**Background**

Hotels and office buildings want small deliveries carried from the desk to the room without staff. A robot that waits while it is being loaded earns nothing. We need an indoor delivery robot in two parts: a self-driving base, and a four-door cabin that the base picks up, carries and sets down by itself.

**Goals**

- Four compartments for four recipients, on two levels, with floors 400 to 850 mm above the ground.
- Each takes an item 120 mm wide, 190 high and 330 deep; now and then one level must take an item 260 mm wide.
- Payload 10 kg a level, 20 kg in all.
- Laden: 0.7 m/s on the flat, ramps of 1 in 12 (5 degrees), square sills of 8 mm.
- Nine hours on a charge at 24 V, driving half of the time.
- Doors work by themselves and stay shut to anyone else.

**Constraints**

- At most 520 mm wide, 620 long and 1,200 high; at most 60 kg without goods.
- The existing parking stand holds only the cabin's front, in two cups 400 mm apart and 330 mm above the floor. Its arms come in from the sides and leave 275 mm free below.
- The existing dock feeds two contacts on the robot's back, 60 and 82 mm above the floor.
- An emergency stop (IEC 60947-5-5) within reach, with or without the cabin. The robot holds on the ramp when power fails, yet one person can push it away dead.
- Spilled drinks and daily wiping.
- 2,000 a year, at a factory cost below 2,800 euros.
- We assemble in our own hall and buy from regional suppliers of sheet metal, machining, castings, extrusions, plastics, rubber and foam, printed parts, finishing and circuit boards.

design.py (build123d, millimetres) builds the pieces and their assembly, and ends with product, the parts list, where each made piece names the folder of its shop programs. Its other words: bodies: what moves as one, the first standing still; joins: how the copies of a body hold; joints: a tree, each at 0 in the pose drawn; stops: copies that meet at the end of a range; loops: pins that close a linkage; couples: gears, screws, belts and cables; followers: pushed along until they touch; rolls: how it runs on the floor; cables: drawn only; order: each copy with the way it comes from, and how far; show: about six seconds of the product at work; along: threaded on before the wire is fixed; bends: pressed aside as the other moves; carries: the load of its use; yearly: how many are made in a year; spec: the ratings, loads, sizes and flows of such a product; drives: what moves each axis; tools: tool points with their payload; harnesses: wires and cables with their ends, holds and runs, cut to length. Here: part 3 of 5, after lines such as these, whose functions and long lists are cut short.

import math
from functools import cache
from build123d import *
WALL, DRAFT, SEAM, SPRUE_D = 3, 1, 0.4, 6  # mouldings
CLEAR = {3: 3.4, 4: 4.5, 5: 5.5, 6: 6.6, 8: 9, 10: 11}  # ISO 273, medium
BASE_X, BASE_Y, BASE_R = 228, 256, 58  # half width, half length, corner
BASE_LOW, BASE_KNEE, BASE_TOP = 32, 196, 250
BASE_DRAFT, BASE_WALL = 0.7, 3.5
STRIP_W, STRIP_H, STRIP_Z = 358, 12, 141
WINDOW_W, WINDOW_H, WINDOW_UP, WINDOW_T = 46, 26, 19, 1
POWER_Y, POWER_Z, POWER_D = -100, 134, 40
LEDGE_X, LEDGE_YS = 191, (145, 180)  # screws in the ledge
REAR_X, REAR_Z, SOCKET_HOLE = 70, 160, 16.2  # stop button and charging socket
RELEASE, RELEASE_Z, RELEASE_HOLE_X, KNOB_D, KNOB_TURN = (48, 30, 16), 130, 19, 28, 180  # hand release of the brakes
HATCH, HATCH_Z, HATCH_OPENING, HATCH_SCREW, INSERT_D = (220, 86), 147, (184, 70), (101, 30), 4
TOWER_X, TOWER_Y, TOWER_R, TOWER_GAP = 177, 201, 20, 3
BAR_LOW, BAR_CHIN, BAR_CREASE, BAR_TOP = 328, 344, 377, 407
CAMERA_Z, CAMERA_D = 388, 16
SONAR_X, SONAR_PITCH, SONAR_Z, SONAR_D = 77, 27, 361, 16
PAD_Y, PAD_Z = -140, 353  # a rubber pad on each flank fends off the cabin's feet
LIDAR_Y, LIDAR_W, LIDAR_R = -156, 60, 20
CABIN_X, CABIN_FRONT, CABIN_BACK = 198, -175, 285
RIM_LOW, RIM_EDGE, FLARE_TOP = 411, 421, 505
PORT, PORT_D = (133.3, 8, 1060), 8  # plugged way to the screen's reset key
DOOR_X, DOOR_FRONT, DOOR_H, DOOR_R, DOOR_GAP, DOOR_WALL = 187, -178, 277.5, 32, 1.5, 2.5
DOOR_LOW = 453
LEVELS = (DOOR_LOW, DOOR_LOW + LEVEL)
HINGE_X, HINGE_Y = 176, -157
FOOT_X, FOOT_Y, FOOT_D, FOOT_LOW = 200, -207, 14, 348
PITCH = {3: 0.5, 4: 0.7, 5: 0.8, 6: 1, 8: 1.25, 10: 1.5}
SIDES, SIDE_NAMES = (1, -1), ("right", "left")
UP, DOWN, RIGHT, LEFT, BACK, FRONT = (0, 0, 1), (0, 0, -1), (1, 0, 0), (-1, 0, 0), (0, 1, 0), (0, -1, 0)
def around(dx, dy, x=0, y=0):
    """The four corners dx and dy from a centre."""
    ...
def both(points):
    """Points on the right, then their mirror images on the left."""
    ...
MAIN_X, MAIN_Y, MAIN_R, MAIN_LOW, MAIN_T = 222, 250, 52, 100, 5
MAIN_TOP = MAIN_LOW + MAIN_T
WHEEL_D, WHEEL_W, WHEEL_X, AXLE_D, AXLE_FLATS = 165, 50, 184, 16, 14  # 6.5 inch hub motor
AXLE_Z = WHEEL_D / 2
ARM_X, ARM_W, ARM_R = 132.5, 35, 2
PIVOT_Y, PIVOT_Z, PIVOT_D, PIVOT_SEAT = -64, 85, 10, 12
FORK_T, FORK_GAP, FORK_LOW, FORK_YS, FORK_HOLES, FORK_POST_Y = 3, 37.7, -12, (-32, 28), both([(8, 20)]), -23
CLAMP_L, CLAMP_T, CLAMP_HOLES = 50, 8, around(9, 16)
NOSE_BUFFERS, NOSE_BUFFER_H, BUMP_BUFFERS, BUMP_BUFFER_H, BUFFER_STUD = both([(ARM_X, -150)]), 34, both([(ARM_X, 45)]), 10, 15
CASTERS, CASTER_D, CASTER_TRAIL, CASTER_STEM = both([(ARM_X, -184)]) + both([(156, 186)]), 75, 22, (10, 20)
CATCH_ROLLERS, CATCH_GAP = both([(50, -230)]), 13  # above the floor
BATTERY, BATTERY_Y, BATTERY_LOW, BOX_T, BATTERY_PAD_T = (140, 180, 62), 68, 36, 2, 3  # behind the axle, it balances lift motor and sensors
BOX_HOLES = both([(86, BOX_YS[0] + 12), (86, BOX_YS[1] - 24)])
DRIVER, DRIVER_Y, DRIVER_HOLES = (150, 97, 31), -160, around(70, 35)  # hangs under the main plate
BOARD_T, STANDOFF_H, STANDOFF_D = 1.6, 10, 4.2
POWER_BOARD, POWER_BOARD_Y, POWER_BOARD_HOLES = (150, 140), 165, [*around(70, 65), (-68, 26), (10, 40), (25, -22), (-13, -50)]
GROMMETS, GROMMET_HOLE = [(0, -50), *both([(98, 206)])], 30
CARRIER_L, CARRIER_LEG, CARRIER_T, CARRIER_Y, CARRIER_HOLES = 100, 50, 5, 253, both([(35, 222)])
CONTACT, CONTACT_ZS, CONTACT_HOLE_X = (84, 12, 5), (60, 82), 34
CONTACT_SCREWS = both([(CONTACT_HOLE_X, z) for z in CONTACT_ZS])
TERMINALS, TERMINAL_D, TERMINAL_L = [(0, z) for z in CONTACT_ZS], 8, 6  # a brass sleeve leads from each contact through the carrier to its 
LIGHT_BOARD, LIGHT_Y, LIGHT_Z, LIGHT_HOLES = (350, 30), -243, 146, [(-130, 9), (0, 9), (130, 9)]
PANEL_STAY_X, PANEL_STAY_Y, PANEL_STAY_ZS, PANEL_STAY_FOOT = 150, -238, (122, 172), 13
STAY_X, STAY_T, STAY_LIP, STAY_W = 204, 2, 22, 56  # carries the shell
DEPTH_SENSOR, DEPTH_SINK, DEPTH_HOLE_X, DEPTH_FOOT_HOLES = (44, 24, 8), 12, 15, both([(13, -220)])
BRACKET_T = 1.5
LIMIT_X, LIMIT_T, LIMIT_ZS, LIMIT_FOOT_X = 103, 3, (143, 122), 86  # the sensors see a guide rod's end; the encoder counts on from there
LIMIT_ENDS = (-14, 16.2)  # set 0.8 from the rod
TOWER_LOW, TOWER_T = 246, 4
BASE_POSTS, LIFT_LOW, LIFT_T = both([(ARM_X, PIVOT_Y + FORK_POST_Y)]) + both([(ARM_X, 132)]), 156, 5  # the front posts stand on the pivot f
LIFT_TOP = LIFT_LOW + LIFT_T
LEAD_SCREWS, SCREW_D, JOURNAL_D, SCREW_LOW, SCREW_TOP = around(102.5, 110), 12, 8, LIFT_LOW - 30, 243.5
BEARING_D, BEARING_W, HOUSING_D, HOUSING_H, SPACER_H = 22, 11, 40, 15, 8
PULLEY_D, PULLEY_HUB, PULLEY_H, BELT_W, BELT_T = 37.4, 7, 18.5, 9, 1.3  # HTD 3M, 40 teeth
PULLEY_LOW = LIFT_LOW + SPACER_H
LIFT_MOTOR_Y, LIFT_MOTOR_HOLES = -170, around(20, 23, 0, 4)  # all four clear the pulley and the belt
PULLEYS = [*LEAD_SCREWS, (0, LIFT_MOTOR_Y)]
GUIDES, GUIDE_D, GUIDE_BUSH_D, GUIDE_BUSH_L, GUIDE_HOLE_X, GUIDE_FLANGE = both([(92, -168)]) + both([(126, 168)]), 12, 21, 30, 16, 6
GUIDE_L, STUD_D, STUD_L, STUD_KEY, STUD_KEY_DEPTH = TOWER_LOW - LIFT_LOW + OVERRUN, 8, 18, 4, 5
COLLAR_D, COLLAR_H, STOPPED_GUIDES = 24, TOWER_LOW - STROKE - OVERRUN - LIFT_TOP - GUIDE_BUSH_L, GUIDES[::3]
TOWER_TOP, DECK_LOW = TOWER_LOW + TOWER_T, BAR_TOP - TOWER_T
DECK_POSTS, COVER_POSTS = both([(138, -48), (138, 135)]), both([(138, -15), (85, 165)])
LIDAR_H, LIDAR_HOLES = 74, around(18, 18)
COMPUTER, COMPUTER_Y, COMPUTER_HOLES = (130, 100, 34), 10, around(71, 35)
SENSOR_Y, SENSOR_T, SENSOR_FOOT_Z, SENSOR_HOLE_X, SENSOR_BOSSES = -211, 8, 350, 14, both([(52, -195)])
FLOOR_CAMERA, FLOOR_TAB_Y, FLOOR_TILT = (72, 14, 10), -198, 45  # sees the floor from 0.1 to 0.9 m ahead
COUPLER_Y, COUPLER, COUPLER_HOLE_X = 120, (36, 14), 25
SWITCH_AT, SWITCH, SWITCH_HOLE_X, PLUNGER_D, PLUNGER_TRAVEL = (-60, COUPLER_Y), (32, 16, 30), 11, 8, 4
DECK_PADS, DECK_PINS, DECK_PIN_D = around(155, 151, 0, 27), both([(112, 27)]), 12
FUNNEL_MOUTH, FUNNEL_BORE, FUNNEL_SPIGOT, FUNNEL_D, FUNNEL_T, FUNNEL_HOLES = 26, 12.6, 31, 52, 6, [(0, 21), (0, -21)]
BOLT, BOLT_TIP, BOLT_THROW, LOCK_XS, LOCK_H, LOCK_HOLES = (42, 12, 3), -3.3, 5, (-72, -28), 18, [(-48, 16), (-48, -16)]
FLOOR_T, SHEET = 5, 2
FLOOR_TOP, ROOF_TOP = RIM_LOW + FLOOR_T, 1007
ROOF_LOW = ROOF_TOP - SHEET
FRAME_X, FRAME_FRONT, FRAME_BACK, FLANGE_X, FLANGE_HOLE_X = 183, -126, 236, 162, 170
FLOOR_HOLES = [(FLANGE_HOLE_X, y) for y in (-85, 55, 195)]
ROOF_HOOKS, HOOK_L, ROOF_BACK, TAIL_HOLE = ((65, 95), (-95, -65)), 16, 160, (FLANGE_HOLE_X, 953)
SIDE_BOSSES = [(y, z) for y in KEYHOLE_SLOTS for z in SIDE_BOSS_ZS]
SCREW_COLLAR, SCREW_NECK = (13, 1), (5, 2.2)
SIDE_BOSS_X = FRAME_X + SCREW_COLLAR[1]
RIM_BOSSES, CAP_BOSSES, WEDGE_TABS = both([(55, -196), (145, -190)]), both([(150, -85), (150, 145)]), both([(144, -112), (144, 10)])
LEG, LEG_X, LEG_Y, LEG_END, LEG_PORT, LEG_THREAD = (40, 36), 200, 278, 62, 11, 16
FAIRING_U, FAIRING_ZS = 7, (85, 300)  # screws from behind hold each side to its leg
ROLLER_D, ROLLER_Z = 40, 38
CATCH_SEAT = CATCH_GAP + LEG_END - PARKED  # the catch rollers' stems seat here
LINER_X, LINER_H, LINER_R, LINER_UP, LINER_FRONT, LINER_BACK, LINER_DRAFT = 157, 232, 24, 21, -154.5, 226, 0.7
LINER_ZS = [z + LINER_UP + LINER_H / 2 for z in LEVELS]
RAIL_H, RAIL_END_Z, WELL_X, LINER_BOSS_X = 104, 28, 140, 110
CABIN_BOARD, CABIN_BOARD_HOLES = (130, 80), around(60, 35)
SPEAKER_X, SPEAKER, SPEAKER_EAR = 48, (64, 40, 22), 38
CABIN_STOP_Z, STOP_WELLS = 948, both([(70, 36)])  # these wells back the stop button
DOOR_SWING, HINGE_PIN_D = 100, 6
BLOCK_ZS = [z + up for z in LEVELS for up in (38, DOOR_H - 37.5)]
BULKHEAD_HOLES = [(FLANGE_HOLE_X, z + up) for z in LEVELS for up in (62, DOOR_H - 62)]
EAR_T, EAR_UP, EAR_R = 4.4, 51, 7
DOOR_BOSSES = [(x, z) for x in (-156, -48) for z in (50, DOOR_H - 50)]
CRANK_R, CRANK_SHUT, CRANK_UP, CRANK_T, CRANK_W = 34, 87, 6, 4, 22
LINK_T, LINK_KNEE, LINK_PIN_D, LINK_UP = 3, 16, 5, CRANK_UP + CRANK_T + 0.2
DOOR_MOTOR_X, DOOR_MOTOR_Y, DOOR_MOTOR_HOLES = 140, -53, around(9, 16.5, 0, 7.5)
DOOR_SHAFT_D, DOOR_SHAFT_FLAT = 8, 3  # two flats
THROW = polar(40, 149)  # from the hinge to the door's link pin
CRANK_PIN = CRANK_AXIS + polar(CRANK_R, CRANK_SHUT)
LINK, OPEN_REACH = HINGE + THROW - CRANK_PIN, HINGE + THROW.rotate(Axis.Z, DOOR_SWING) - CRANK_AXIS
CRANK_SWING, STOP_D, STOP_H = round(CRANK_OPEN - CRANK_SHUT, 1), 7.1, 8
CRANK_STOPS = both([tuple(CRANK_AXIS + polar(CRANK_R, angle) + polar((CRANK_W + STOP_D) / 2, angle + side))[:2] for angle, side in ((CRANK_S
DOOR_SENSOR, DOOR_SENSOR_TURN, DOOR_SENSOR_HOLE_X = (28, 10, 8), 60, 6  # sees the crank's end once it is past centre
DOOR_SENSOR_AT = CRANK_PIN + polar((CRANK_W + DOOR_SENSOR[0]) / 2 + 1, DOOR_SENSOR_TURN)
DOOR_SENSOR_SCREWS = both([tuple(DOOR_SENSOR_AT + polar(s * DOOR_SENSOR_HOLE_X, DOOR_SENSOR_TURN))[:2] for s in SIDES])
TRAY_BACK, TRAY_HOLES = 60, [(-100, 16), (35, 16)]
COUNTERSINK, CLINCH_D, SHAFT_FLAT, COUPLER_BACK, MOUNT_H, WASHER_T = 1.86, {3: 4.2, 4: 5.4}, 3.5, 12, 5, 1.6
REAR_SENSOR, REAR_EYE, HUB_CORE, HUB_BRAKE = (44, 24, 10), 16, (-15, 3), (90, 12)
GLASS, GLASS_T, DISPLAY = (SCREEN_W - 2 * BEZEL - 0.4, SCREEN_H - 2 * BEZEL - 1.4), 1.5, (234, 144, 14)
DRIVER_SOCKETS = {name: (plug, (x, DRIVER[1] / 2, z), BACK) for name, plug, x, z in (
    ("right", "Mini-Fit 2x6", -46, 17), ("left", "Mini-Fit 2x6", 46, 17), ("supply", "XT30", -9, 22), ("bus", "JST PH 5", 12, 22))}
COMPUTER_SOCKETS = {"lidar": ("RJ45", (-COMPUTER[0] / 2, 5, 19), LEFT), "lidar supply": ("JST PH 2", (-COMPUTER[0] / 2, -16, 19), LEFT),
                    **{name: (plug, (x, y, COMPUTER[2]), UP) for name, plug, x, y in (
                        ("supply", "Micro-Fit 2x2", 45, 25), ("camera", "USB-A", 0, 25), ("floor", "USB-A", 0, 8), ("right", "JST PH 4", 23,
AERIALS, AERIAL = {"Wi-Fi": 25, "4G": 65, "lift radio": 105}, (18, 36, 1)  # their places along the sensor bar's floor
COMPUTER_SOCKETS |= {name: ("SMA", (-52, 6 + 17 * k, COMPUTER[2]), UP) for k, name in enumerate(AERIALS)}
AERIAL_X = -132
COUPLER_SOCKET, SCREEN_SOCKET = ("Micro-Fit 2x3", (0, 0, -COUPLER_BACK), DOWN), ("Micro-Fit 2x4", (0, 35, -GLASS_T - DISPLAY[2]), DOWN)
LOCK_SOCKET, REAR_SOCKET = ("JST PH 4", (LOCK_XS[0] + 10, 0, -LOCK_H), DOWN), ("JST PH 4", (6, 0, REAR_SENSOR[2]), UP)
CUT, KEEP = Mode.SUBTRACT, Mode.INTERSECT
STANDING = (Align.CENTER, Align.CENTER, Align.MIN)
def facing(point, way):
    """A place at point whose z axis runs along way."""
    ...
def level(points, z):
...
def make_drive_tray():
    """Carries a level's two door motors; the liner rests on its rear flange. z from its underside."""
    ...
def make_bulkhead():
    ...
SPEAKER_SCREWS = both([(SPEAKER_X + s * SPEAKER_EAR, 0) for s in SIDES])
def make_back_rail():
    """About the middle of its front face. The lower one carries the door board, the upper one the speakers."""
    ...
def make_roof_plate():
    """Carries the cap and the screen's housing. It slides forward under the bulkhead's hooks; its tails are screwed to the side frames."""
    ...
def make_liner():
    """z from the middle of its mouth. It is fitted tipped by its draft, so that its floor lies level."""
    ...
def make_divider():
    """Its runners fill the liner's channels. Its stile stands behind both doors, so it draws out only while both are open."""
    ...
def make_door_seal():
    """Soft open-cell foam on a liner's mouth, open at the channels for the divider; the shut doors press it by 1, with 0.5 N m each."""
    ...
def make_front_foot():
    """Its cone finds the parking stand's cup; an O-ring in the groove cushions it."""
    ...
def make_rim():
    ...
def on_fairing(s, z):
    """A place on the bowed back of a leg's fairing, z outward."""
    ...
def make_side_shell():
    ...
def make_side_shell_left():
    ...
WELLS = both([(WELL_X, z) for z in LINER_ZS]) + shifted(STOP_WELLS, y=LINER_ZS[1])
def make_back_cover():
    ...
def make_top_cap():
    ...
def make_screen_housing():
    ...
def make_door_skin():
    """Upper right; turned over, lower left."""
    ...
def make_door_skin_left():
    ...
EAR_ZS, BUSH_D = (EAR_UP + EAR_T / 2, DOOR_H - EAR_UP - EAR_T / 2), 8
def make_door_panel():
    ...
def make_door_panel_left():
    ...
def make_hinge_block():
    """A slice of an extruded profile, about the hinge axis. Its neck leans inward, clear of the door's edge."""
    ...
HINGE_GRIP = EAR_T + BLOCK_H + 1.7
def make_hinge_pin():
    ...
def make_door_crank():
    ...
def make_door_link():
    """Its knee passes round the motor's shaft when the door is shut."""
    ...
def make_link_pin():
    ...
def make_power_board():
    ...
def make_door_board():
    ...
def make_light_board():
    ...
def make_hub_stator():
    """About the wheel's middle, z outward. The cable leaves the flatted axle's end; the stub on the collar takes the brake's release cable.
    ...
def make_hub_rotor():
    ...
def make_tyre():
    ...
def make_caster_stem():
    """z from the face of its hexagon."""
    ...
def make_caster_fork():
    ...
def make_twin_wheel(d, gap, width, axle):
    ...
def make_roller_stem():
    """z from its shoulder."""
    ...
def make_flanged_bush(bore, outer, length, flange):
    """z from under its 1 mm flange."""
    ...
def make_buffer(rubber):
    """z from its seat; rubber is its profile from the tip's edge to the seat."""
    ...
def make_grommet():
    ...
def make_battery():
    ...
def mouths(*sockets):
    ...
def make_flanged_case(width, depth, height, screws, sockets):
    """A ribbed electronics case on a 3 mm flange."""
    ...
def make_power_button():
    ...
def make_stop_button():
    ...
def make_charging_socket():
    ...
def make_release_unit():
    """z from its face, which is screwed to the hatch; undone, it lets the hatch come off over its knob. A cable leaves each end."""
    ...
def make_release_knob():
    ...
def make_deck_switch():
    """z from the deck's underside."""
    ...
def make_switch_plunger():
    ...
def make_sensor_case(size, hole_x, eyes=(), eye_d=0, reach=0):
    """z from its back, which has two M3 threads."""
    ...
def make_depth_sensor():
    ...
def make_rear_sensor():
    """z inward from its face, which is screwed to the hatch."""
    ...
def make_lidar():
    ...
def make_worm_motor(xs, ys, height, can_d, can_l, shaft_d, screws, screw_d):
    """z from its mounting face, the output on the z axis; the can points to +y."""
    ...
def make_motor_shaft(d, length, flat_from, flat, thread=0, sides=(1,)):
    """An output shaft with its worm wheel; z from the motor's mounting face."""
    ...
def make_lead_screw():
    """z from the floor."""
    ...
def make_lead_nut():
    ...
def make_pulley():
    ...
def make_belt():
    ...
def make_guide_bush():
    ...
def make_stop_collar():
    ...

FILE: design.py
def make_coupler(nose):
    """Half of the deck connector: z from its flange's face toward the other half."""
    with BuildPart() as half:
        with BuildSketch(Plane.XY.offset(-COUPLER_BACK)):
            RectangleRounded(*COUPLER, 2)
        extrude(amount=COUPLER_BACK + nose)
        extrude(outline(Plane.XY, (-COUPLER_HOLE_X - 5, COUPLER_HOLE_X + 5), (-9, 9), 3), -5)
        holes(3, both([(COUPLER_HOLE_X, 0, 0)]), DOWN, 5)
        mouths(COUPLER_SOCKET)
    return half.part


def bolt_shape(play=0, throw=0, mode=Mode.ADD):
    """A lock's bolt with its armature, or the room that they slide in."""
    tail, half, zs = BOLT_TIP - BOLT[0], BOLT[1] / 2 + play, (play - FUNNEL_T - 0.1, -FUNNEL_T - 0.1 - BOLT[2] - play)
    block((tail, BOLT_TIP), (-half, half), zs, mode)
    block((tail - throw, tail + 4), (-half - 2, half + 2), zs, mode)


def make_cabin_lock():
    """About the pin's axis, z from the deck's underside."""
    x, y = LOCK_HOLES[0]
    with BuildPart() as lock:
        block(LOCK_XS, (-11, 11), (-LOCK_H, 0))
        extrude(outline(Plane.XY, (x - 12, x + 12), (-y - 5, y + 5), 3), -2)
        holes(CLEAR[4], level(LOCK_HOLES, 0), DOWN, 2)
        bolt_shape(0.05, BOLT_THROW, CUT)
        mouths(LOCK_SOCKET)
    return lock.part


def make_cabin_bolt():
    with BuildPart() as bolt:
        bolt_shape()
        chamfer(bolt.edges().group_by(Axis.X)[-1].sort_by(Axis.Z)[-1], 1)
    return bolt.part


def make_screen():
    """z from the glass's face."""
    with BuildPart() as screen:
        with BuildSketch():
            RectangleRounded(*GLASS, 1.5)
        extrude(amount=-GLASS_T)
        with BuildSketch(Plane.XY.offset(-GLASS_T)):
            RectangleRounded(*DISPLAY[:2], 3)
        extrude(amount=-DISPLAY[2])
        mouths(SCREEN_SOCKET)
    return screen.part


def make_speaker():
    with BuildPart() as speaker:
        with BuildSketch():
            RectangleRounded(*SPEAKER[:2], 5)
        extrude(amount=SPEAKER[2])
        with BuildSketch():
            SlotOverall(2 * SPEAKER_EAR + 10, 10)
        extrude(amount=3)
        cones(14, [(0, 0, SPEAKER[2] - 4)], UP, 4, 68, CUT)
        holes(CLEAR[3], both([(SPEAKER_EAR, 0, 0)]), UP, 3)
    return speaker.part


def make_aerial():
    with BuildPart() as aerial:
        Box(*AERIAL, align=STANDING)
        Box(AERIAL[0], 4, 4, align=STANDING)
    return aerial.part


def make_tie_mount():
    """The bundle lies along x on its bridge."""
    with BuildPart() as mount:
        block((-9.5, 9.5), (-9.5, 9.5), (0, 1.5))
        block((-5, 5), (-3, 3), (1.5, MOUNT_H))
        block((-2.5, 2.5), (-3, 3), (1.5, MOUNT_H - 1.3), CUT)
    return mount.part


# ================================================================ standard parts
BUTTON_HEAD = {3: (5.7, 1.65, 2), 4: (7.6, 2.2, 2.5), 6: (10.5, 3.3, 4)}  # ISO 7380: diameter, height, key


def make_screw(d, length, head, key):
    """head is the profile from the shank outward and up."""
    top = head[-1][1]
    with BuildPart() as screw:
        turned([(0, -length), (0.8 * d, -length), (d, 0.1 * d - length), *head, (0, top)])
        with BuildSketch(Plane.XY.offset(top)):
            RegularPolygon(key / 2, 6, major_radius=False)
        extrude(amount=-0.5 * key, mode=CUT)
    return screw.part


def make_button_screw(d, length):
    across, height, key = BUTTON_HEAD[d]
    return make_screw(d, length, [(d, 0), (across, 0), (across, 0.2 * height), (0.8 * across, 0.65 * height), (0.5 * across, height)], key)


def make_tapping_screw(length):
    return make_screw(3.5, length, [(3.5, 0), (6.6, 0), (6.6, 1.7), (4.5, 2.9)], 2.5)


def make_collar_screw():
    """The collar seats on the boss; the cone under the head leads the frame's web into the neck."""
    (collar, seat), (neck, length) = SCREW_COLLAR, SCREW_NECK
    head = seat + length
    return make_screw(3.5, 9.5, [(3.5, 0), (collar, 0), (collar, seat), (neck, seat), (neck, head), (8, head), (9.5, head + 0.7), (9.5, head + 2.2), (8, head + 2.8)], 3)


def make_nut(d, flats, height):
    with BuildPart() as nut:
        with BuildSketch():
            RegularPolygon(flats / 2, 6, major_radius=False)
            Circle(d / 2, mode=CUT)
        extrude(amount=height)
    return nut.part


def make_clinch_nut(d, body, height):
    return make_turned([(d, -0.9), (CLINCH_D[d], -0.9), (CLINCH_D[d], 0), (body, 0), (body, height), (d, height)])


def make_e_clip(groove, outer, t):
    with BuildPart() as clip:
        turned([(groove, 0), (outer, 0), (outer, t), (groove, t)])
        block((0, outer), (-0.42 * groove, 0.42 * groove), (0, t), CUT)
    return clip.part


def make_rubber_pad(d, t):
    return make_turned([(0, -t), (0.84 * d, -t), (d, 0), (0, 0)])


# ================================================================ where the fasteners go
def on(points, way):
    return [facing(p, way) for p in points]


def on_base(way, along, z):
    """A place on the base's drafted wall, z outward."""
    reach = (BASE_X if way == RIGHT else BASE_Y) - base_lean(z)
    point = (reach, along, z) if way == RIGHT else (along, reach, z)
    return facing(point, Vector(way) + Vector(UP) * math.tan(math.radians(BASE_DRAFT)))


def on_bar(s):
    """The place of a guide pad on the sensor bar's flank."""
    lean = (2 - 0.6) / (BAR_CREASE - BAR_CHIN)
    return facing((s * (TOWER_X - 2 + lean * (PAD_Z - BAR_CHIN)), PAD_Y, PAD_Z), (-s, 0, lean))


DOORS = [(s, z) for z in LEVELS for s in SIDES]  # lower right, lower left, upper right, upper left
POWER_PLACE, HATCH_PLACE = on_base(RIGHT, POWER_Y, POWER_Z), on_base(BACK, 0, HATCH_Z)
SOCKET_PLACE, EYE_PLACE = (HATCH_PLACE * Pos(x, HATCH_Z - REAR_Z, SHEET) for x in (-REAR_X, 0))
RELEASE_PLACE, SWITCH_PLACE = HATCH_PLACE * Pos(0, HATCH_Z - RELEASE_Z), Pos(*SWITCH_AT, DECK_LOW)
STOP_PLACES = [HATCH_PLACE * Pos(REAR_X, HATCH_Z - REAR_Z, SHEET), facing((0, CABIN_BACK - 0.5, CABIN_STOP_Z), BACK)]
BEHIND = lambda wall: Pos(Z=-wall) * Rot(X=180)
DRIVER_PLACE, COMPUTER_PLACE = Pos(0, DRIVER_Y, MAIN_LOW) * Rot(Y=180), Pos(0, COMPUTER_Y, TOWER_TOP)
LOCK_PLACES = [Pos(x, y, DECK_LOW) * Rot(Z=90 - 90 * s) for (x, y), s in zip(DECK_PINS, SIDES)]
ROLLER_SEATS = both([(LEG_X + LEG_PORT, LEG_Y, LEG_END)]) + level(CATCH_ROLLERS, CATCH_SEAT)  # under the cabin's legs, then under the base
DOOR_SENSOR_PLACES = [Pos(s * DOOR_SENSOR_AT.X, DOOR_SENSOR_AT.Y, z + SHEET) * Rot(Z=90 + s * (DOOR_SENSOR_TURN - 90)) for s, z in DOORS]
CRANK_PINS = [(s * CRANK_PIN.X, CRANK_PIN.Y, z + LINK_UP + LINK_T) for s, z in DOORS]
DOOR_PINS = [(s * (HINGE_X + THROW.X), HINGE_Y + THROW.Y, z + LINK_UP + LINK_T) for s, z in DOORS]
LINER_PLACES = [Pos(0, LINER_FRONT, z) * Rot(X=-LINER_DRAFT) * Pos(Y=-LINER_FRONT) for z in LINER_ZS]
RAIL_BACK, DOOR_BOARD_Y = FRAME_BACK + SHEET, FRAME_BACK + STANDOFF_H
HINGE_PINS = [facing((s * HINGE_X, HINGE_Y, z + up + way * EAR_T / 2), (0, 0, -way)) for s, z in DOORS for up, way in zip(EAR_ZS, SIDES)]


def frame_nuts(s):
    return [*on([(s * x, FRAME_FRONT + SHEET, z) for x, z in BULKHEAD_HOLES], BACK),
            *on([(s * x, FRAME_BACK - SHEET, z) for x, z in (*RAIL_HOLES, TAIL_HOLE)], FRONT), *on([(s * x, y, FLOOR_TOP + SHEET) for x, y in FLOOR_HOLES], UP)]


def on_trays(points, up, way):
    return on([p for z in LEVELS for p in level(points, z + up)], way)


# Machine screws and castor stems without a lock nut carry a thread-locking patch; they are drawn plain
FASTENINGS = {  # use: piece, places
    "caster washers": ("Washer M10", on(level(CASTERS[2:], MAIN_TOP), UP)),
    "casters": ("Lock nut M10", on(level(CASTERS[2:], MAIN_TOP + 2), UP)),
    "forks": ("Screw M4x8", on(level(FORK_SCREWS, MAIN_LOW - FORK_T), DOWN)),
    "axle clamps": ("Cap screw M6x20", on(level(both(shifted(CLAMP_HOLES, ARM_X)), AXLE_Z + AXLE_D / 2 + CLAMP_T), UP)),
    "bump buffers": ("Lock nut M6", on(level(BUMP_BUFFERS, MAIN_TOP), UP)),
    "nose buffers": ("Lock nut M6", on(level(NOSE_BUFFERS, LIFT_TOP), UP)),
    "battery box": ("Screw M4x8", on(level(BOX_HOLES, MAIN_LOW - BOX_T), DOWN)),
    "driver": ("Screw M4x8", on(level(shifted(DRIVER_HOLES, y=DRIVER_Y), MAIN_LOW - 3), DOWN)),
    "power standoffs": ("Standoff", on(level(shifted(POWER_BOARD_HOLES, y=POWER_BOARD_Y), MAIN_LOW), UP)),
    "power board": ("Screw M3x6", on(level(shifted(POWER_BOARD_HOLES, y=POWER_BOARD_Y), MAIN_LOW + STANDOFF_H + BOARD_T), UP)),
    "contacts": ("Screw M4x10", on(upright(CONTACT_SCREWS, CARRIER_Y - CARRIER_T), FRONT)),
    "terminal sleeves": ("Terminal sleeve", on(upright(TERMINALS, CARRIER_Y), FRONT)),
    "terminals": ("Screw M4x10", on(upright(TERMINALS, CARRIER_Y - TERMINAL_L), FRONT)),
    "carrier": ("Screw M4x10", on(level(CARRIER_HOLES, MAIN_LOW - CARRIER_T), DOWN)),
    "depth sensor": ("Screw M3x6", [DEPTH_SEAT.location * Pos(s * DEPTH_HOLE_X, 0) * BEHIND(BRACKET_T) for s in SIDES]),
    "depth nuts": ("Clinch nut M4", on(level(DEPTH_FOOT_HOLES, MAIN_TOP + BRACKET_T), UP)),
    "depth bracket": ("Screw M4x10", on(level(DEPTH_FOOT_HOLES, MAIN_LOW), DOWN)),
    "limit bracket": ("Screw M4x8", on(level(LIMIT_SCREWS, MAIN_TOP + LIMIT_T), UP)),
    "stay foot nuts": ("Clinch nut M4", on(level(STAY_HOLES, MAIN_TOP + STAY_T), UP)),

    "stay top nuts": ("Clinch nut M3", on(level(STAY_HOLES, BASE_TOP - BASE_WALL - STAY_T), DOWN)),
    "stays": ("Screw M4x10", on(level(STAY_HOLES, MAIN_LOW), DOWN)),
    "front posts": ("Screw M6x20", on(level(BASE_POSTS[:2], MAIN_LOW - FORK_T), DOWN)),
    "rear posts": ("Screw M6x16", on(level(BASE_POSTS[2:], MAIN_LOW), DOWN)),
    "catch posts": ("Screw M6x16", on(level(CATCH_ROLLERS, MAIN_TOP), UP)),
    "gutter nuts": ("Clinch nut M4", on(level(GUTTER_SCREWS, MAIN_TOP + BRACKET_T), UP)),
    "gutter": ("Screw M4x10", on(level(GUTTER_SCREWS, MAIN_LOW), DOWN)),
    "light board": ("Tapping screw", on([(x, LIGHT_Y + BOARD_T, LIGHT_Z + z) for x, z in LIGHT_HOLES], BACK)),
    "panel nuts": ("Clinch nut M4", on(level(PANEL_SCREWS, MAIN_TOP + STAY_T), UP)),
    "panel stays": ("Tapping screw", on([(x, y + STAY_T, z) for x, y, z in PANEL_BOSSES], BACK)),
    "front panel": ("Screw M4x10", on(level(PANEL_SCREWS, MAIN_LOW), DOWN)),
    "shell": ("Ledge screw", on(level(STAY_HOLES, BASE_TOP), UP)),
    "hatch inserts": ("Insert", [HATCH_PLACE * Pos(x, y) for x, y in around(*HATCH_SCREW)]),
    "hatch": ("Screw M3x6", [HATCH_PLACE * Pos(x, y, SHEET) for x, y in around(*HATCH_SCREW)]),
    "rear sensor": ("Screw M3x6", [EYE_PLACE * Pos(s * DEPTH_HOLE_X, 0) for s in SIDES]),
    "release": ("Screw M3x6", [RELEASE_PLACE * Pos(s * RELEASE_HOLE_X, 0, SHEET) for s in SIDES]),
    "housings": ("Screw M4x12", on(level(HOUSING_SCREWS, LIFT_TOP), UP)),
    "lift motor": ("Screw M4x12", on(level(shifted(LIFT_MOTOR_HOLES, y=LIFT_MOTOR_Y), LIFT_TOP), UP)),
    "guide bushes": ("Screw M4x12", on(level(GUIDE_SCREWS, LIFT_TOP + GUIDE_FLANGE), UP)),
    "pulleys": ("Set screw", on(level(shifted(PULLEYS, SHAFT_FLAT + 6), PULLEY_LOW + PULLEY_HUB / 2), RIGHT)),
    "lead screws": ("Lock nut M8", on(level(LEAD_SCREWS, LIFT_LOW - BEARING_W - SPACER_H), DOWN)),
    "lift plate": ("Screw M6x16", on(level(BASE_POSTS, LIFT_TOP), UP)),
    "stop collars": ("Set screw", on(level(shifted(GUIDES, GUIDE_D / 2 + 5.97), TOWER_LOW - COLLAR_H / 2), RIGHT)),
    "stop washers": ("Washer M6", on(level(STOPPED_GUIDES, TOWER_LOW - GUIDE_L), DOWN)),
    "lift stops": ("Screw M6x12", on(level(STOPPED_GUIDES, TOWER_LOW - GUIDE_L - WASHER_T), DOWN)),
    "rod washers": ("Washer M8", on(level(GUIDES, TOWER_TOP), UP)),
    "guide rods": ("Lock nut M8", on(level(GUIDES, TOWER_TOP + WASHER_T), UP)),
    "tower posts": ("Screw M6x16", on(level(DECK_POSTS + COVER_POSTS, TOWER_LOW), DOWN)),
    "lidar": ("Screw M3x8", on(level(shifted(LIDAR_HOLES, y=LIDAR_Y), TOWER_LOW), DOWN)),
    "computer": ("Screw M4x8", on(level(shifted(COMPUTER_HOLES, y=COMPUTER_Y), TOWER_TOP + 3), UP)),
    "lead nuts": ("Screw M4x8", on(level(NUT_SCREWS, TOWER_TOP), UP)),
    "cover washers": ("Washer M6", on(level(COVER_POSTS, BAR_LOW + WALL), UP)),
    "tower covers": ("Screw M6x16", on(level(COVER_POSTS, BAR_LOW + WALL + WASHER_T), UP)),
    "sensors": ("Screw M3x6", on(upright(SENSOR_SCREWS, SENSOR_Y + BRACKET_T), BACK)),
    "floor camera": ("Screw M3x6", [FLOOR_SEAT.location * Pos(s * SENSOR_HOLE_X, 0) * BEHIND(BRACKET_T) for s in SIDES]),
    "sensor bracket": ("Tapping screw", on(level(SENSOR_BOSSES, SENSOR_FOOT_Z + BRACKET_T), UP)),
    "deck socket": ("Screw M3x8", on(level(COUPLER_SCREWS, BAR_TOP), UP)),
    "deck switch": ("Screw M3x8", on(level(SWITCH_SCREWS, BAR_TOP), UP)),
    "funnels": ("Screw M4x10", on(level(FUNNEL_SCREWS, DECK_LOW - FUNNEL_T), DOWN)),
    "cabin locks": ("Screw M4x6", on(level(LOCK_SCREWS, DECK_LOW - 2), DOWN)),
    "cabin pins": ("Lock nut M6", on(level(DECK_PINS, FLOOR_TOP), UP)),
    "deck": ("Screw M6x16", on(level(DECK_POSTS, BAR_TOP), UP)),
    "cabin plug": ("Screw M3x10", on(level(COUPLER_SCREWS, RIM_LOW), DOWN)),
    "legs and feet": ("Screw M6x16", on(level(LEG_SCREWS + both([(FOOT_X, FOOT_Y)]), FLOOR_TOP), UP)),
    "frame nuts": ("Clinch nut M4", frame_nuts(1) + frame_nuts(-1)),
    "side frames": ("Screw M4x10", on(level(both(FLOOR_HOLES), RIM_LOW), DOWN)),
    "crank stops": ("Crank stop", on_trays(CRANK_STOPS, 0, UP)),
    "tray nuts": ("Clinch nut M4", [facing((s * (FRAME_X - 2 * SHEET), y, z + up), (-s, 0, 0)) for z in LEVELS for s in SIDES for y, up in TRAY_HOLES]),
    "door sensors": ("Screw M3x6", on_trays(DOOR_SENSOR_SCREWS, 0, DOWN)),
    "door motors": ("Screw M3x6", on_trays(DOOR_MOTOR_SCREWS, SHEET, UP)),
    "crank washers": ("Washer M3", on([(s * DOOR_MOTOR_X, DOOR_MOTOR_Y, z + CRANK_UP + CRANK_T) for s, z in DOORS], UP)),
    "cranks": ("Screw M3x6", on([(s * DOOR_MOTOR_X, DOOR_MOTOR_Y, z + CRANK_UP + CRANK_T + 0.8) for s, z in DOORS], UP)),
    "trays": ("Screw M4x8", [facing((s * FRAME_X, y, z + up), (s, 0, 0)) for s in SIDES for z in LEVELS for y, up in TRAY_HOLES]),
    "hinge blocks": ("Screw M4x10", on(upright(both(BLOCK_HOLES), FRAME_FRONT), BACK)),
    "bulkhead": ("Screw M4x8", on(upright(both(BULKHEAD_HOLES), FRAME_FRONT - SHEET), FRONT)),
    "rim": ("Long tapping screw", on(level(RIM_BOSSES, RIM_LOW), DOWN)),
    "door panels": ("Tapping screw", on([(s * (HINGE_X + x), HINGE_Y, z + up) for s, z in DOORS for x, up in DOOR_BOSSES], BACK)),
    "lower bushes": ("Door bush", on([(s * HINGE_X, HINGE_Y, z + EAR_UP) for s, z in DOORS], DOWN)),
    "upper bushes": ("Door bush", on([(s * HINGE_X, HINGE_Y, z + DOOR_H - EAR_UP) for s, z in DOORS], UP)),
    "roof nuts": ("Clinch nut M4", on(level(WEDGE_TABS, ROOF_LOW), DOWN)),
    "roof tails": ("Screw M4x8", on(upright(both([TAIL_HOLE]), RAIL_BACK), BACK)),
    "screen housing": ("Screw M4x8", on(level(WEDGE_TABS, ROOF_TOP + WALL), UP)),
    "side shells": ("Collar screw", [facing((s * SIDE_BOSS_X, y, z), (-s, 0, 0)) for s in SIDES for y, z in SIDE_BOSSES]),
    "fairings": ("Tapping screw", [on_fairing(s, z) for s in SIDES for z in FAIRING_ZS]),
    "cap": ("Tapping screw", on(level(CAP_BOSSES, ROOF_LOW), DOWN)),
    "door standoffs": ("Standoff", on(upright(shifted(CABIN_BOARD_HOLES, y=LINER_ZS[0]), FRAME_BACK), BACK)),
    "lower rail nuts": ("Clinch nut M4", on(upright([well for well in WELLS if well[1] < LEVELS[1]], FRAME_BACK), FRONT)),
    "upper rail nuts": ("Clinch nut M4", on(upright([well for well in WELLS if well[1] > LEVELS[1]], FRAME_BACK), FRONT)),
    "speaker nuts": ("Clinch nut M3", on(upright(shifted(SPEAKER_SCREWS, y=LINER_ZS[1]), FRAME_BACK), FRONT)),
    "rails": ("Screw M4x8", on(upright(both(RAIL_HOLES), RAIL_BACK), BACK)),
    "liners": ("Tapping screw", on(both([(LINER_BOSS_X, RAIL_BACK, z) for z in LINER_ZS]), BACK)),
    "door board": ("Screw M3x6", on(upright(shifted(CABIN_BOARD_HOLES, y=LINER_ZS[0]), DOOR_BOARD_Y + BOARD_T), BACK)),
    "speakers": ("Screw M3x8", on(upright(shifted(SPEAKER_SCREWS, y=LINER_ZS[1]), RAIL_BACK + 3), BACK)),
    "back cover": ("Screw M4x8", on(upright(WELLS, RAIL_BACK + WALL), BACK)),
}


def on_liner(x, z):
    """Place and facing on the back of the lower liner."""
    place = LINER_PLACES[0] * facing((x, LINER_BACK, z), BACK)
    return tuple(place.position), tuple(place.z_axis.direction)


MOUNTS = {  # cable tie mounts: carrier, place, the way it faces, the way the bundle runs
    "battery": ("Main plate-1", (-42, 186, MAIN_LOW), DOWN, (-1, 1, 0)),
    "driver": ("Main plate-1", (0, 10, MAIN_TOP), UP, BACK),
    **{f"{side} motor": ("Main plate-1", (s * 58, -60, MAIN_LOW), DOWN, (-s, -2, 0)) for s, side in zip(SIDES, SIDE_NAMES)},
    "lift motor": ("Lift plate-1", (0, -33, LIFT_LOW), DOWN, BACK),
    "lift motor back": ("Main plate-1", (24, 45, MAIN_TOP), UP, BACK),
    "button side": ("Main plate-1", (ARM_X, PIVOT_Y, MAIN_TOP), UP, LEFT),
    "button front": ("Main plate-1", (66, -35, MAIN_TOP), UP, BACK),
    "button back": ("Main plate-1", (60, 45, MAIN_TOP), UP, BACK),
    "light front": ("Main plate-1", (-70, -160, MAIN_TOP), UP, BACK),
    "light middle": ("Main plate-1", (-62, -65, MAIN_TOP), UP, BACK),
    "light back": ("Main plate-1", (-62, 35, MAIN_TOP), UP, BACK),
    "loop start": ("Lift plate-1", (-86, 35, LIFT_TOP), UP, FRONT),
    "loop end": ("Computer-1", (40, COMPUTER_Y + COMPUTER[1] / 2, TOWER_TOP + 20), BACK, UP),
    "lidar": ("Tower plate-1", (-65, -66, TOWER_TOP), UP, (-2, 1, 0)),
    "sensors": ("Sensor bar-1", (0, -90, BAR_LOW + WALL), UP, BACK),
    "feed": ("Cabin floor-1", (0, 205, FLOOR_TOP), UP, BACK),
    "feed back": ("Liner-1", *on_liner(0, -92), UP),
    **{f"door {n} side": (f"Side frame {'right' if s > 0 else 'left'}-1", (s * (FRAME_X - SHEET), 160, z - 12), (-s, 0, 0), BACK) for n, (s, z) in enumerate(DOORS, 1)},
    **{f"door {n} back": ("Liner-1", *on_liner(x, z), UP) for n, (x, z) in enumerate(around(98, 92), 1)},
    "screen top": ("Back rail-2", (0, RAIL_BACK, LINER_ZS[1] + 25), BACK, DOWN),
    "screen middle": ("Back rail-2", (0, RAIL_BACK, LINER_ZS[1] - 16), BACK, DOWN),
    "screen foot": ("Liner-1", *on_liner(0, 92), DOWN),
}


def fasteners(piece, shape):
    return [place * shape for name, places in FASTENINGS.values() if name == piece for place in places]


def standing(points, z, shape):
    return [Pos(x, y, z) * shape for x, y in points]


def paired(point, shape):
    """On the right as built, and turned round on the left."""
    x, y, z = point
    return [Pos(x, y, z) * shape, Pos(-x, y, z) * Rot(Z=180) * shape]


if __name__ == "__main__":
    hubs = [facing((s * WHEEL_X, 0, AXLE_Z), (s, 0, 0)) for s in SIDES]
    pivots = [Pos(s * ARM_X, PIVOT_Y, PIVOT_Z) for s in SIDES]
    pivot_pins = [facing((s * (ARM_X - FORK_GAP / 2 - FORK_T), PIVOT_Y, PIVOT_Z), (s, 0, 0)) for s in SIDES]
    pivot_bushes = [facing((s * ARM_X + k * ARM_W / 2, PIVOT_Y, PIVOT_Z), (k, 0, 0)) for s in SIDES for k in SIDES]
    limits = on([(LIMIT_X, LIMIT_Y, z) for z in LIMIT_ZS], RIGHT)
    door_motors = [Pos(s * DOOR_MOTOR_X, DOOR_MOTOR_Y, z) for s, z in DOORS]
    cranks = [place * Rot(Z=90 + s * (CRANK_SHUT - 90)) for place, (s, _) in zip(door_motors, DOORS)]
    links = [Plane((x, y, z - LINK_T / 2), (s * LINK.X, LINK.Y), (0, 0, s)).offset(-LINK_T / 2).location for (x, y, z), (s, _) in zip(CRANK_PINS, DOORS)]
    link_pins = [Plane(point, (point[0], 0, 0), DOWN).location for point in CRANK_PINS + DOOR_PINS]
    skins = lambda s: [Pos(s * HINGE_X, HINGE_Y, LEVELS[1]), Pos(-s * HINGE_X, HINGE_Y, DOOR_LOW + DOOR_H) * Rot(Y=180)]
    each = lambda places, shape: [place * shape for place in places]
    assembly = Compound(children=[
        Pos() * make_main_plate(),  # Main plate-1
        *standing(CASTERS, MAIN_LOW, make_caster_stem()),  # Caster stem
        *standing(CASTERS, MAIN_LOW, make_caster_fork()),  # Caster fork
        *each(on(level(shifted(CASTERS, y=CASTER_TRAIL), CASTER_D / 2), RIGHT), make_twin_wheel(CASTER_D, 6.2, 18, 10)),  # Caster wheel
        *each(pivots, make_pivot_fork()),  # Pivot fork
        *each(pivots, make_swing_arm()),  # Swing arm
        *each(pivot_bushes, make_flanged_bush(PIVOT_D, PIVOT_SEAT, 11, 18)),  # Pivot bush
        *each(pivot_pins, make_pivot_pin()),  # Pivot pin
        *each([p * Pos(Z=PIVOT_GRIP) for p in pivot_pins], make_e_clip(8, 16, 1)),  # Pivot clip
        *each(hubs, make_hub_stator()),  # Hub stator
        *each([hub * Pos(Z=HUB_CORE[1]) for hub in hubs], make_tube(HUB_BRAKE[0], 20, HUB_BRAKE[1])),  # Hub brake
        *each(hubs, make_hub_rotor()),  # Hub rotor
        *each(hubs, make_tyre()),  # Tyre
        *standing(both([(ARM_X, 0)]), AXLE_Z + AXLE_D / 2, make_axle_clamp()),  # Axle clamp
        *standing(BUMP_BUFFERS, MAIN_LOW, make_buffer([(20, -BUMP_BUFFER_H, 3), (20, 0)])),  # Bump buffer
        *standing(NOSE_BUFFERS, LIFT_LOW, make_buffer([(11, -NOSE_BUFFER_H, 4), (21, -6), (21, 0)])),  # Nose buffer
        Pos() * make_battery_box(),  # Battery box-1
        Pos(0, BATTERY_Y, BATTERY_LOW) * make_battery(),  # Battery-1
        Pos(0, BATTERY_Y, MAIN_LOW - BATTERY_PAD_T) * make_battery_pad(),  # Battery pad-1
        *standing(GROMMETS, MAIN_LOW, make_grommet()),  # Grommet
        DRIVER_PLACE * make_flanged_case(DRIVER[0] - 22, *DRIVER[1:], DRIVER_HOLES, DRIVER_SOCKETS),  # Servo driver-1
        Pos(0, POWER_BOARD_Y, MAIN_LOW + STANDOFF_H) * make_power_board(),  # Power board-1
        Pos() * make_gutter(),  # Gutter-1
        Pos() * make_contact_carrier(),  # Contact carrier-1
        *each(on([(0, CARRIER_Y, z) for z in CONTACT_ZS], BACK), make_charging_contact()),  # Charging contact
        Pos() * make_depth_bracket(),  # Depth bracket-1
        DEPTH_SEAT.location * make_depth_sensor(),  # Depth sensor-1
        Pos() * make_limit_bracket(),  # Limit bracket-1
        *each(limits, make_turned([(0, LIMIT_ENDS[0]), (8, LIMIT_ENDS[0]), (8, LIMIT_ENDS[1]), (0, LIMIT_ENDS[1])])),  # Limit sensor
        *each(limits, make_nut(8, 13, 4)),  # Sensor nut
        *standing(BASE_POSTS, MAIN_TOP, make_base_post()),  # Base post
        *standing(CATCH_ROLLERS, CATCH_SEAT, make_catch_post()),  # Catch post
        *[stay for y in (-STAY_Y, STAY_Y) for stay in paired((LEDGE_X, y, MAIN_TOP), make_shell_stay())],  # Shell stay
        Pos() * make_base_shell(),  # Base shell-1
        HATCH_PLACE * make_service_hatch(),  # Service hatch-1
        Pos() * make_front_panel(),  # Front panel-1
        *standing(both([(PANEL_STAY_X, PANEL_STAY_Y)]), MAIN_TOP, make_panel_stay()),  # Panel stay
        facing((0, base_lean(STRIP_Z) + WALL - BASE_Y, STRIP_Z), FRONT) * make_light_diffuser(),  # Light diffuser-1
        facing((0, LIGHT_Y + BOARD_T, LIGHT_Z), FRONT) * make_light_board(),  # Light board-1
        RECESS.location * Pos(0, WINDOW_UP) * make_sensor_window(),  # Sensor window-1
        POWER_PLACE * make_power_button(),  # Power button-1
        *each(STOP_PLACES, make_stop_button()),  # Stop button
        *each([POWER_PLACE * BEHIND(BASE_WALL), STOP_PLACES[0] * BEHIND(SHEET), STOP_PLACES[1] * BEHIND(WALL - 0.5)], make_nut(22, 27, 4)),  # Button nut
        SOCKET_PLACE * make_charging_socket(),  # Charging socket-1
        RELEASE_PLACE * make_release_unit(),  # Release unit-1
        RELEASE_PLACE * make_release_knob(),  # Release knob-1
        SOCKET_PLACE * BEHIND(SHEET) * make_nut(16, 19, 3),  # Socket nut-1
        EYE_PLACE * BEHIND(SHEET) * make_rear_sensor(),  # Rear sensor-1
        Pos() * make_lift_plate(),  # Lift plate-1
        *standing(LEAD_SCREWS, LIFT_LOW, make_bearing_housing()),  # Bearing housing
        *standing(LEAD_SCREWS, LIFT_LOW - BEARING_W, make_tube(BEARING_D, 13.06, BEARING_W)),  # Bearing outer ring
        *standing(LEAD_SCREWS, LIFT_LOW - BEARING_W, make_tube(13, JOURNAL_D, BEARING_W)),  # Bearing inner ring
        *[ring_ for z in (LIFT_LOW, LIFT_LOW - BEARING_W - SPACER_H) for ring_ in standing(LEAD_SCREWS, z, make_tube(12, JOURNAL_D + 0.2, SPACER_H))],  # Spacer
        *standing(LEAD_SCREWS, 0, make_lead_screw()),  # Lead screw
        *standing(LEAD_SCREWS, TOWER_LOW, make_lead_nut()),  # Lead nut
        *standing(PULLEYS, PULLEY_LOW, make_pulley()),  # Pulley
        Pos(Z=PULLEY_LOW + PULLEY_HUB + 1.25) * make_belt(),  # Belt-1
        Pos(0, LIFT_MOTOR_Y, LIFT_LOW) * make_worm_motor((-25, 25), (-24, 38), 38, 36, 72, JOURNAL_D, LIFT_MOTOR_HOLES, 4),  # Lift motor-1
        Pos(0, LIFT_MOTOR_Y, LIFT_LOW) * make_motor_shaft(JOURNAL_D, 26, 6, SHAFT_FLAT),  # Lift motor shaft-1
        *standing(GUIDES, LIFT_TOP, make_guide_bush()),  # Guide bush
        *standing(GUIDES, TOWER_LOW - GUIDE_L, make_guide_rod()),  # Guide rod
        *standing(GUIDES, TOWER_LOW - COLLAR_H, make_stop_collar()),  # Stop collar
        Pos() * make_tower_plate(),  # Tower plate-1
        *standing(DECK_POSTS, TOWER_TOP, make_deck_post()),  # Deck post
        *standing(COVER_POSTS, TOWER_TOP, make_cover_post()),  # Cover post
        Pos(0, LIDAR_Y, TOWER_TOP) * make_lidar(),  # Lidar-1
        COMPUTER_PLACE * make_flanged_case(*COMPUTER, COMPUTER_HOLES, COMPUTER_SOCKETS),  # Computer-1
        Pos() * make_step_cover(),  # Step cover-1
        Pos() * make_sensor_bar(),  # Sensor bar-1
        *each([on_bar(s) for s in SIDES], make_rubber_pad(16, 4)),  # Guide pad
        *standing([(AERIAL_X, y) for y in AERIALS.values()], BAR_LOW + WALL, make_aerial()),  # Aerial
        Pos() * make_sensor_bracket(),  # Sensor bracket-1
        facing((0, SENSOR_Y, CAMERA_Z), FRONT) * make_sensor_case((36, 22, SENSOR_T), SENSOR_HOLE_X, [(0, 0)], CAMERA_D, 25.5),  # Camera-1
        FLOOR_SEAT.location * make_sensor_case(FLOOR_CAMERA, SENSOR_HOLE_X),  # Floor camera-1
        *each(on(upright(SENSORS[1:], SENSOR_Y), FRONT), make_sensor_case((46, 20, SENSOR_T), SENSOR_HOLE_X, both([(SONAR_PITCH / 2, 0)]), SONAR_D, 22)),  # Sonar
        Pos() * make_deck(),  # Deck-1
        *each(LOCK_PLACES, make_deck_funnel()),  # Deck funnel
        *each(LOCK_PLACES, make_cabin_lock()),  # Cabin lock
        *each(LOCK_PLACES, make_cabin_bolt()),  # Cabin bolt
        *each(on(level(DECK_PINS, RIM_LOW), DOWN), make_locating_pin()),  # Locating pin
        *each(on(level(DECK_PADS, BAR_TOP), DOWN), make_rubber_pad(25, RIM_LOW - BAR_TOP)),  # Deck pad
        Pos(0, COUPLER_Y, DECK_LOW) * make_coupler(TOWER_T + 2),  # Deck socket-1
        SWITCH_PLACE * make_deck_switch(),  # Deck switch-1
        SWITCH_PLACE * make_switch_plunger(),  # Switch plunger-1
        facing((0, COUPLER_Y, FLOOR_TOP), DOWN) * make_coupler(FLOOR_T + 2),  # Cabin plug-1
        Pos() * make_cabin_floor(),  # Cabin floor-1
        *paired((LEG_X, LEG_Y, LEG_END), make_rear_leg()),  # Rear leg
        *each([Pos(*seat) for seat in ROLLER_SEATS], make_roller_stem()),  # Roller stem
        *each(on([(x, y, z + ROLLER_Z - LEG_END) for x, y, z in ROLLER_SEATS], RIGHT), make_twin_wheel(ROLLER_D, 2.7, 12, 6)),  # Roller
        *standing(both([(FOOT_X, FOOT_Y)]), FOOT_LOW, make_front_foot()),  # Front foot
        *standing(both([(FOOT_X, FOOT_Y)]), FOOT_LOW + 6.6, Torus(6, 1.5)),  # Foot ring
        Pos() * make_side_frame(),  # Side frame right-1
        Pos() * make_side_frame_left(),  # Side frame left-1
        *each([Pos(Z=z) for z in LEVELS], make_drive_tray()),  # Drive tray
        *each(door_motors, make_worm_motor((-16, 16), (-15, 31), 25, 24, 43, DOOR_SHAFT_D, DOOR_MOTOR_HOLES, 3)),  # Door motor
        *each([place * Rot(Z=90) for place in cranks], make_motor_shaft(DOOR_SHAFT_D, CRANK_UP + CRANK_T - 0.2, CRANK_UP, DOOR_SHAFT_FLAT, 3, SIDES)),  # Door motor shaft
        *each([place * Pos(Z=CRANK_UP) for place in cranks], make_door_crank()),  # Door crank
        *each(links, make_door_link()),  # Door link
        *each(link_pins, make_link_pin()),  # Link pin
        *each([place * Pos(Z=LINK_GRIP) for place in link_pins], make_e_clip(4, 9, 0.7)),  # Link clip
        *each(DOOR_SENSOR_PLACES, make_sensor_case(DOOR_SENSOR, DOOR_SENSOR_HOLE_X)),  # Door sensor
        Pos() * make_bulkhead(),  # Bulkhead-1
        *each([Pos(s * HINGE_X, HINGE_Y, z) * Rot(Y=90 - 90 * s) for s in SIDES for z in BLOCK_ZS], make_hinge_block()),  # Hinge block
        *each(HINGE_PINS, make_hinge_pin()),  # Hinge pin
        *each([Plane(place.position, FRONT, place.z_axis.direction).offset(HINGE_GRIP).location for place in HINGE_PINS], make_e_clip(5, 11, 0.7)),  # Hinge clip
        *each(skins(1), make_door_skin()),  # Door skin A
        *each(skins(-1), make_door_skin_left()),  # Door skin B
        *each([Pos(HINGE_X, HINGE_Y, z) for z in LEVELS], make_door_panel()),  # Door panel right
        *each([Pos(-HINGE_X, HINGE_Y, z) for z in LEVELS], make_door_panel_left()),  # Door panel left
        *each(LINER_PLACES, make_liner()),  # Liner
        *each(LINER_PLACES, make_divider()),  # Divider
        *each([Pos(Z=z) for z in LINER_ZS], make_door_seal()),  # Door seal

        *each([Pos(0, FRAME_BACK, z) for z in LINER_ZS], make_back_rail()),  # Back rail
        facing((0, DOOR_BOARD_Y, LINER_ZS[0]), BACK) * make_door_board(),  # Door board-1
        *each(on(both([(SPEAKER_X, RAIL_BACK, LINER_ZS[1])]), BACK), make_speaker()),  # Speaker
        Pos() * make_roof_plate(),  # Roof plate-1
        Pos() * make_screen_housing(),  # Screen housing-1
        SCREEN.location * make_screen(),  # Screen-1
        facing(PORT, RIGHT) * make_turned([(0, -5), (PORT_D - 1, -5), (PORT_D + 0.1, -4), (PORT_D + 0.1, 0), (13, 0), (12, 1.2), (0, 1.2)]),  # Port plug-1
        Pos() * make_rim(),  # Rim-1
        Pos() * make_side_shell(),  # Side shell right-1
        Pos() * make_side_shell_left(),  # Side shell left-1
        Pos() * make_top_cap(),  # Top cap-1
        Pos() * make_back_cover(),  # Back cover-1
        *each([Plane(point, along, way).location for _, point, way, along in MOUNTS.values()], make_tie_mount()),  # Tie mount
        *fasteners("Screw M3x6", make_button_screw(3, 6)),  # Screw M3x6
        *fasteners("Screw M3x8", make_button_screw(3, 8)),  # Screw M3x8
        *fasteners("Screw M3x10", make_button_screw(3, 10)),  # Screw M3x10
        *fasteners("Screw M4x6", make_button_screw(4, 6)),  # Screw M4x6
        *fasteners("Screw M4x8", make_button_screw(4, 8)),  # Screw M4x8
        *fasteners("Screw M4x10", make_button_screw(4, 10)),  # Screw M4x10
        *fasteners("Screw M4x12", make_button_screw(4, 12)),  # Screw M4x12
        *fasteners("Screw M6x12", make_button_screw(6, 12)),  # Screw M6x12
        *fasteners("Screw M6x16", make_button_screw(6, 16)),  # Screw M6x16
        *fasteners("Screw M6x20", make_button_screw(6, 20)),  # Screw M6x20
        *fasteners("Cap screw M6x20", make_screw(6, 20, [(6, 0), (10, 0), (10, 6)], 5)),  # Cap screw M6x20
        *fasteners("Ledge screw", make_screw(3, 8, [(3, -COUNTERSINK), (3 + 2 * COUNTERSINK, 0)], 2)),  # Ledge screw
        *fasteners("Set screw", make_screw(4, 6, [(4, 0)], 2)),  # Set screw
        *fasteners("Tapping screw", make_tapping_screw(9.5)),  # Tapping screw
        *fasteners("Long tapping screw", make_tapping_screw(13)),  # Long tapping screw
        *fasteners("Collar screw", make_collar_screw()),  # Collar screw
        *fasteners("Lock nut M6", make_nut(6, 10, 7)),  # Lock nut M6
        *fasteners("Lock nut M8", make_nut(8, 13, 9.2)),  # Lock nut M8
        *fasteners("Lock nut M10", make_nut(10, 16, 11.4)),  # Lock nut M10
        *fasteners("Washer M3", make_tube(9, 3.2, 0.8)),  # Washer M3
        *fasteners("Washer M6", make_tube(18, 6.4, WASHER_T)),  # Washer M6
        *fasteners("Washer M8", make_tube(16, 8.4, WASHER_T)),  # Washer M8
        *fasteners("Washer M10", make_tube(20, 10.5, 2)),  # Washer M10
        *fasteners("Standoff", make_tube(STANDOFF_D, 3, STANDOFF_H)),  # Standoff
        *fasteners("Clinch nut M3", make_clinch_nut(3, 6.3, 1.5)),  # Clinch nut M3
        *fasteners("Clinch nut M4", make_clinch_nut(4, 7.9, 2)),  # Clinch nut M4
        *fasteners("Insert", make_tube(INSERT_D, 3, -3)),  # Insert
        *fasteners("Crank stop", make_tube(STOP_D, 4, STOP_H)),  # Crank stop
        *fasteners("Terminal sleeve", make_tube(TERMINAL_D, 4.3, TERMINAL_L)),  # Terminal sleeve
        *fasteners("Door bush", make_flanged_bush(HINGE_PIN_D, BUSH_D, 4, 12)),  # Door bush
    ])


# ================================================================ names, bodies and steps
def named(piece, *numbers):
    return [f"{piece}-{n}" for n in numbers]


def every(piece, count):
    return named(piece, *range(1, count + 1))


def used(*uses):
    """The names of the fasteners of these uses."""
    counts, names = {}, []
    for use, (piece, places) in FASTENINGS.items():
        first = counts.get(piece, 0)
        counts[piece] = first + len(places)
        names += named(piece, *range(first + 1, counts[piece] + 1)) if use in uses else []
    return names


def share(items, k, parts):
    return items[k * len(items) // parts:(k + 1) * len(items) // parts]


def mounts(*carriers):
    return [f"Tie mount-{k}" for k, (copy, *_) in enumerate(MOUNTS.values(), 1) if copy in carriers]


def put(copies, way=None, travel=40, **more):
    return {"put": [copies] if isinstance(copies, str) else copies, **({"from": list(way), "travel": travel} if way else {}), **more}


def by_way(copies, ways):
    """The copies, gathered by the way that they face."""
    groups = {}
    for copy, way in zip(copies, ways):
        groups.setdefault(tuple(round(v, 5) for v in way), []).append(copy)
    return groups.items()


def stick(*carriers):
    """Sticks on the tie mounts of these carriers."""
    return [put(copies, way, 90 if way == UP else 40) for way, copies in by_way(mounts(*carriers), [m[2] for m in MOUNTS.values() if m[0] in carriers])]


def fasten(use, k=0, parts=1):
    """Drives the fasteners of a use, or the kth of its equal parts, along their axis."""
    return put(share(used(use), k, parts), share(FASTENINGS[use][1], k, parts)[0].z_axis.direction, 20)


def clinched(copy, way, travel):
    """Presses a sheet piece's nuts into it, then brings it in."""
    places = {name: place for use in FASTENINGS for name, place in zip(used(use), FASTENINGS[use][1])}
    pressing = [put(copies, side, 20) for side, copies in by_way(CLINCHED[copy], [places[c].z_axis.direction for c in CLINCHED[copy]])]
    return aside(copy.lower(), [put(copy), *pressing], way, travel)


def aside(name, steps, way, travel, **more):
    return [{"group": name, "steps": steps}, put("@" + name, way, travel, **more)]


def made(name, material, finish, **more):
    return {name: {"folder": name.lower().replace(" ", "_"), "material": material, "finish": finish, **more}}


def bought(name, what, finish, material, grams, threads=()):
    return {name: {"bought": what, "finish": finish, "material": material, "grams": grams, **({"threads": list(threads)} if threads else {})}}


def thread(d, points, z0, z1, male=False, pitch=None):
    return [{"male": male, "d": d, "pitch": pitch or PITCH[d], "from": [x, y, z0], "to": [x, y, z1]} for x, y in points]


def cross_thread(d, outer, bore, z):
    return [{"male": False, "d": d, "pitch": PITCH[d], "from": [outer / 2, 0, z], "to": [bore / 2, 0, z]}]


def hinge(name, on_body, at, axis, **more):
    return {"name": name, "type": "hinge", "on": on_body, "moves": name, "at": list(at), "axis": list(axis), **more}


WHITE, BLACK, ZINC, ALLOY = "#f4f3f0 plastic", "black plastic", "zinc steel", "aluminium"
STEEL, SHEET_STEEL, SHEET_ALLOY, BAR_ALLOY, PROFILE_ALLOY = "mild steel S235", "steel DC01", "aluminium 5052-H32", "aluminium 6061-T6", "aluminium 6063-T6"
STAINLESS, STRONG_STEEL, NYLON, CENTRE = "stainless steel 303", "structural steel S355", "PA6-GF30", [(0, 0)]
HUB_MOTOR = "6.5 inch servo hub motor 24 V 150 W, 7 N m, with Hall sensors, 1024-pulse encoder and spring-applied brake 3.5 N m 24 V 6 W with cable hand release, IP65"
CASTER = "twin-wheel swivel castor 75 mm, 40 kg, stem M10 x 20"
ROLLER = "twin-wheel rigid castor 40 mm, M6 stem"
LIFT_MOTOR = "worm gear motor 24 V 45 W, 20:1, 150 rpm, 1.6 N m, with Hall encoder"
DOOR_MOTOR = "worm gear motor 24 V 6 W, 300:1, 11 rpm, 1.5 N m, with Hall encoder and 3 N m slip clutch"
CABIN_LOCK = "solenoid bolt lock 24 V 6 W, shot by its spring, with position switch"
BRAKE_RELEASE = "latching half-turn control knob for two Bowden cables, with NC switch 24 V 1 A"
DECK_SWITCH = "plunger limit switch, positive opening, 1 NO + 1 NC overlapping, 24 V 3 A"
LEAD_SCREW = "lead screw Tr12x3 with machined end and bronze flange nut"
BEARING = "double-row angular contact ball bearing 30/8-2RS, 8 x 22 x 11"
DOOR_NAMES = [f"{height} {side}" for height in ("lower", "upper") for side in SIDE_NAMES]
DOOR_SKINS = ["Door skin B-2", "Door skin A-2", "Door skin A-1", "Door skin B-1"]
DOOR_PANELS = [f"Door panel {side}-{n}" for n in (1, 2) for side in SIDE_NAMES]

PIECES = {
    **{k: v for name in ("Base shell", "Front panel", "Step cover", "Sensor bar", "Rim", "Side shell right", "Side shell left", "Top cap", "Back cover",
                         "Screen housing", "Door skin A", "Door skin B") for k, v in made(name, "ABS", WHITE).items()},
    **made("Door panel right", NYLON, WHITE), **made("Door panel left", NYLON, WHITE),
    **made("Liner", "ABS", "light grey plastic"), **made("Divider", "ABS", "light grey plastic"),
    **made("Light diffuser", "acrylic", "#ffffff plastic"), **made("Sensor window", "acrylic", "#4b4630 plastic"),
    **made("Door seal", "foam", "light grey foam"), **made("Battery pad", "foam", "black foam"),
    **{k: v for name in ("Pivot fork", "Limit bracket", "Door link") for k, v in made(name, STEEL, ZINC).items()},
    **{k: v for name in ("Axle clamp", "Door crank", "Side frame right", "Side frame left") for k, v in made(name, STRONG_STEEL, ZINC).items()},
    **{k: v for name in ("Battery box", "Shell stay", "Panel stay", "Depth bracket", "Sensor bracket", "Back rail") for k, v in made(name, SHEET_STEEL, ZINC).items()},
    **{k: v for name in ("Main plate", "Lift plate", "Tower plate", "Deck", "Cabin floor", "Drive tray", "Roof plate", "Gutter") for k, v in made(name, SHEET_ALLOY, ALLOY).items()},
    **made("Bulkhead", SHEET_ALLOY, "white paint"), **made("Service hatch", SHEET_ALLOY, "white paint"),
    **{k: v for name in ("Swing arm", "Base post", "Catch post", "Deck post", "Cover post", "Bearing housing", "Deck funnel", "Front foot") for k, v in made(name, BAR_ALLOY, ALLOY).items()},
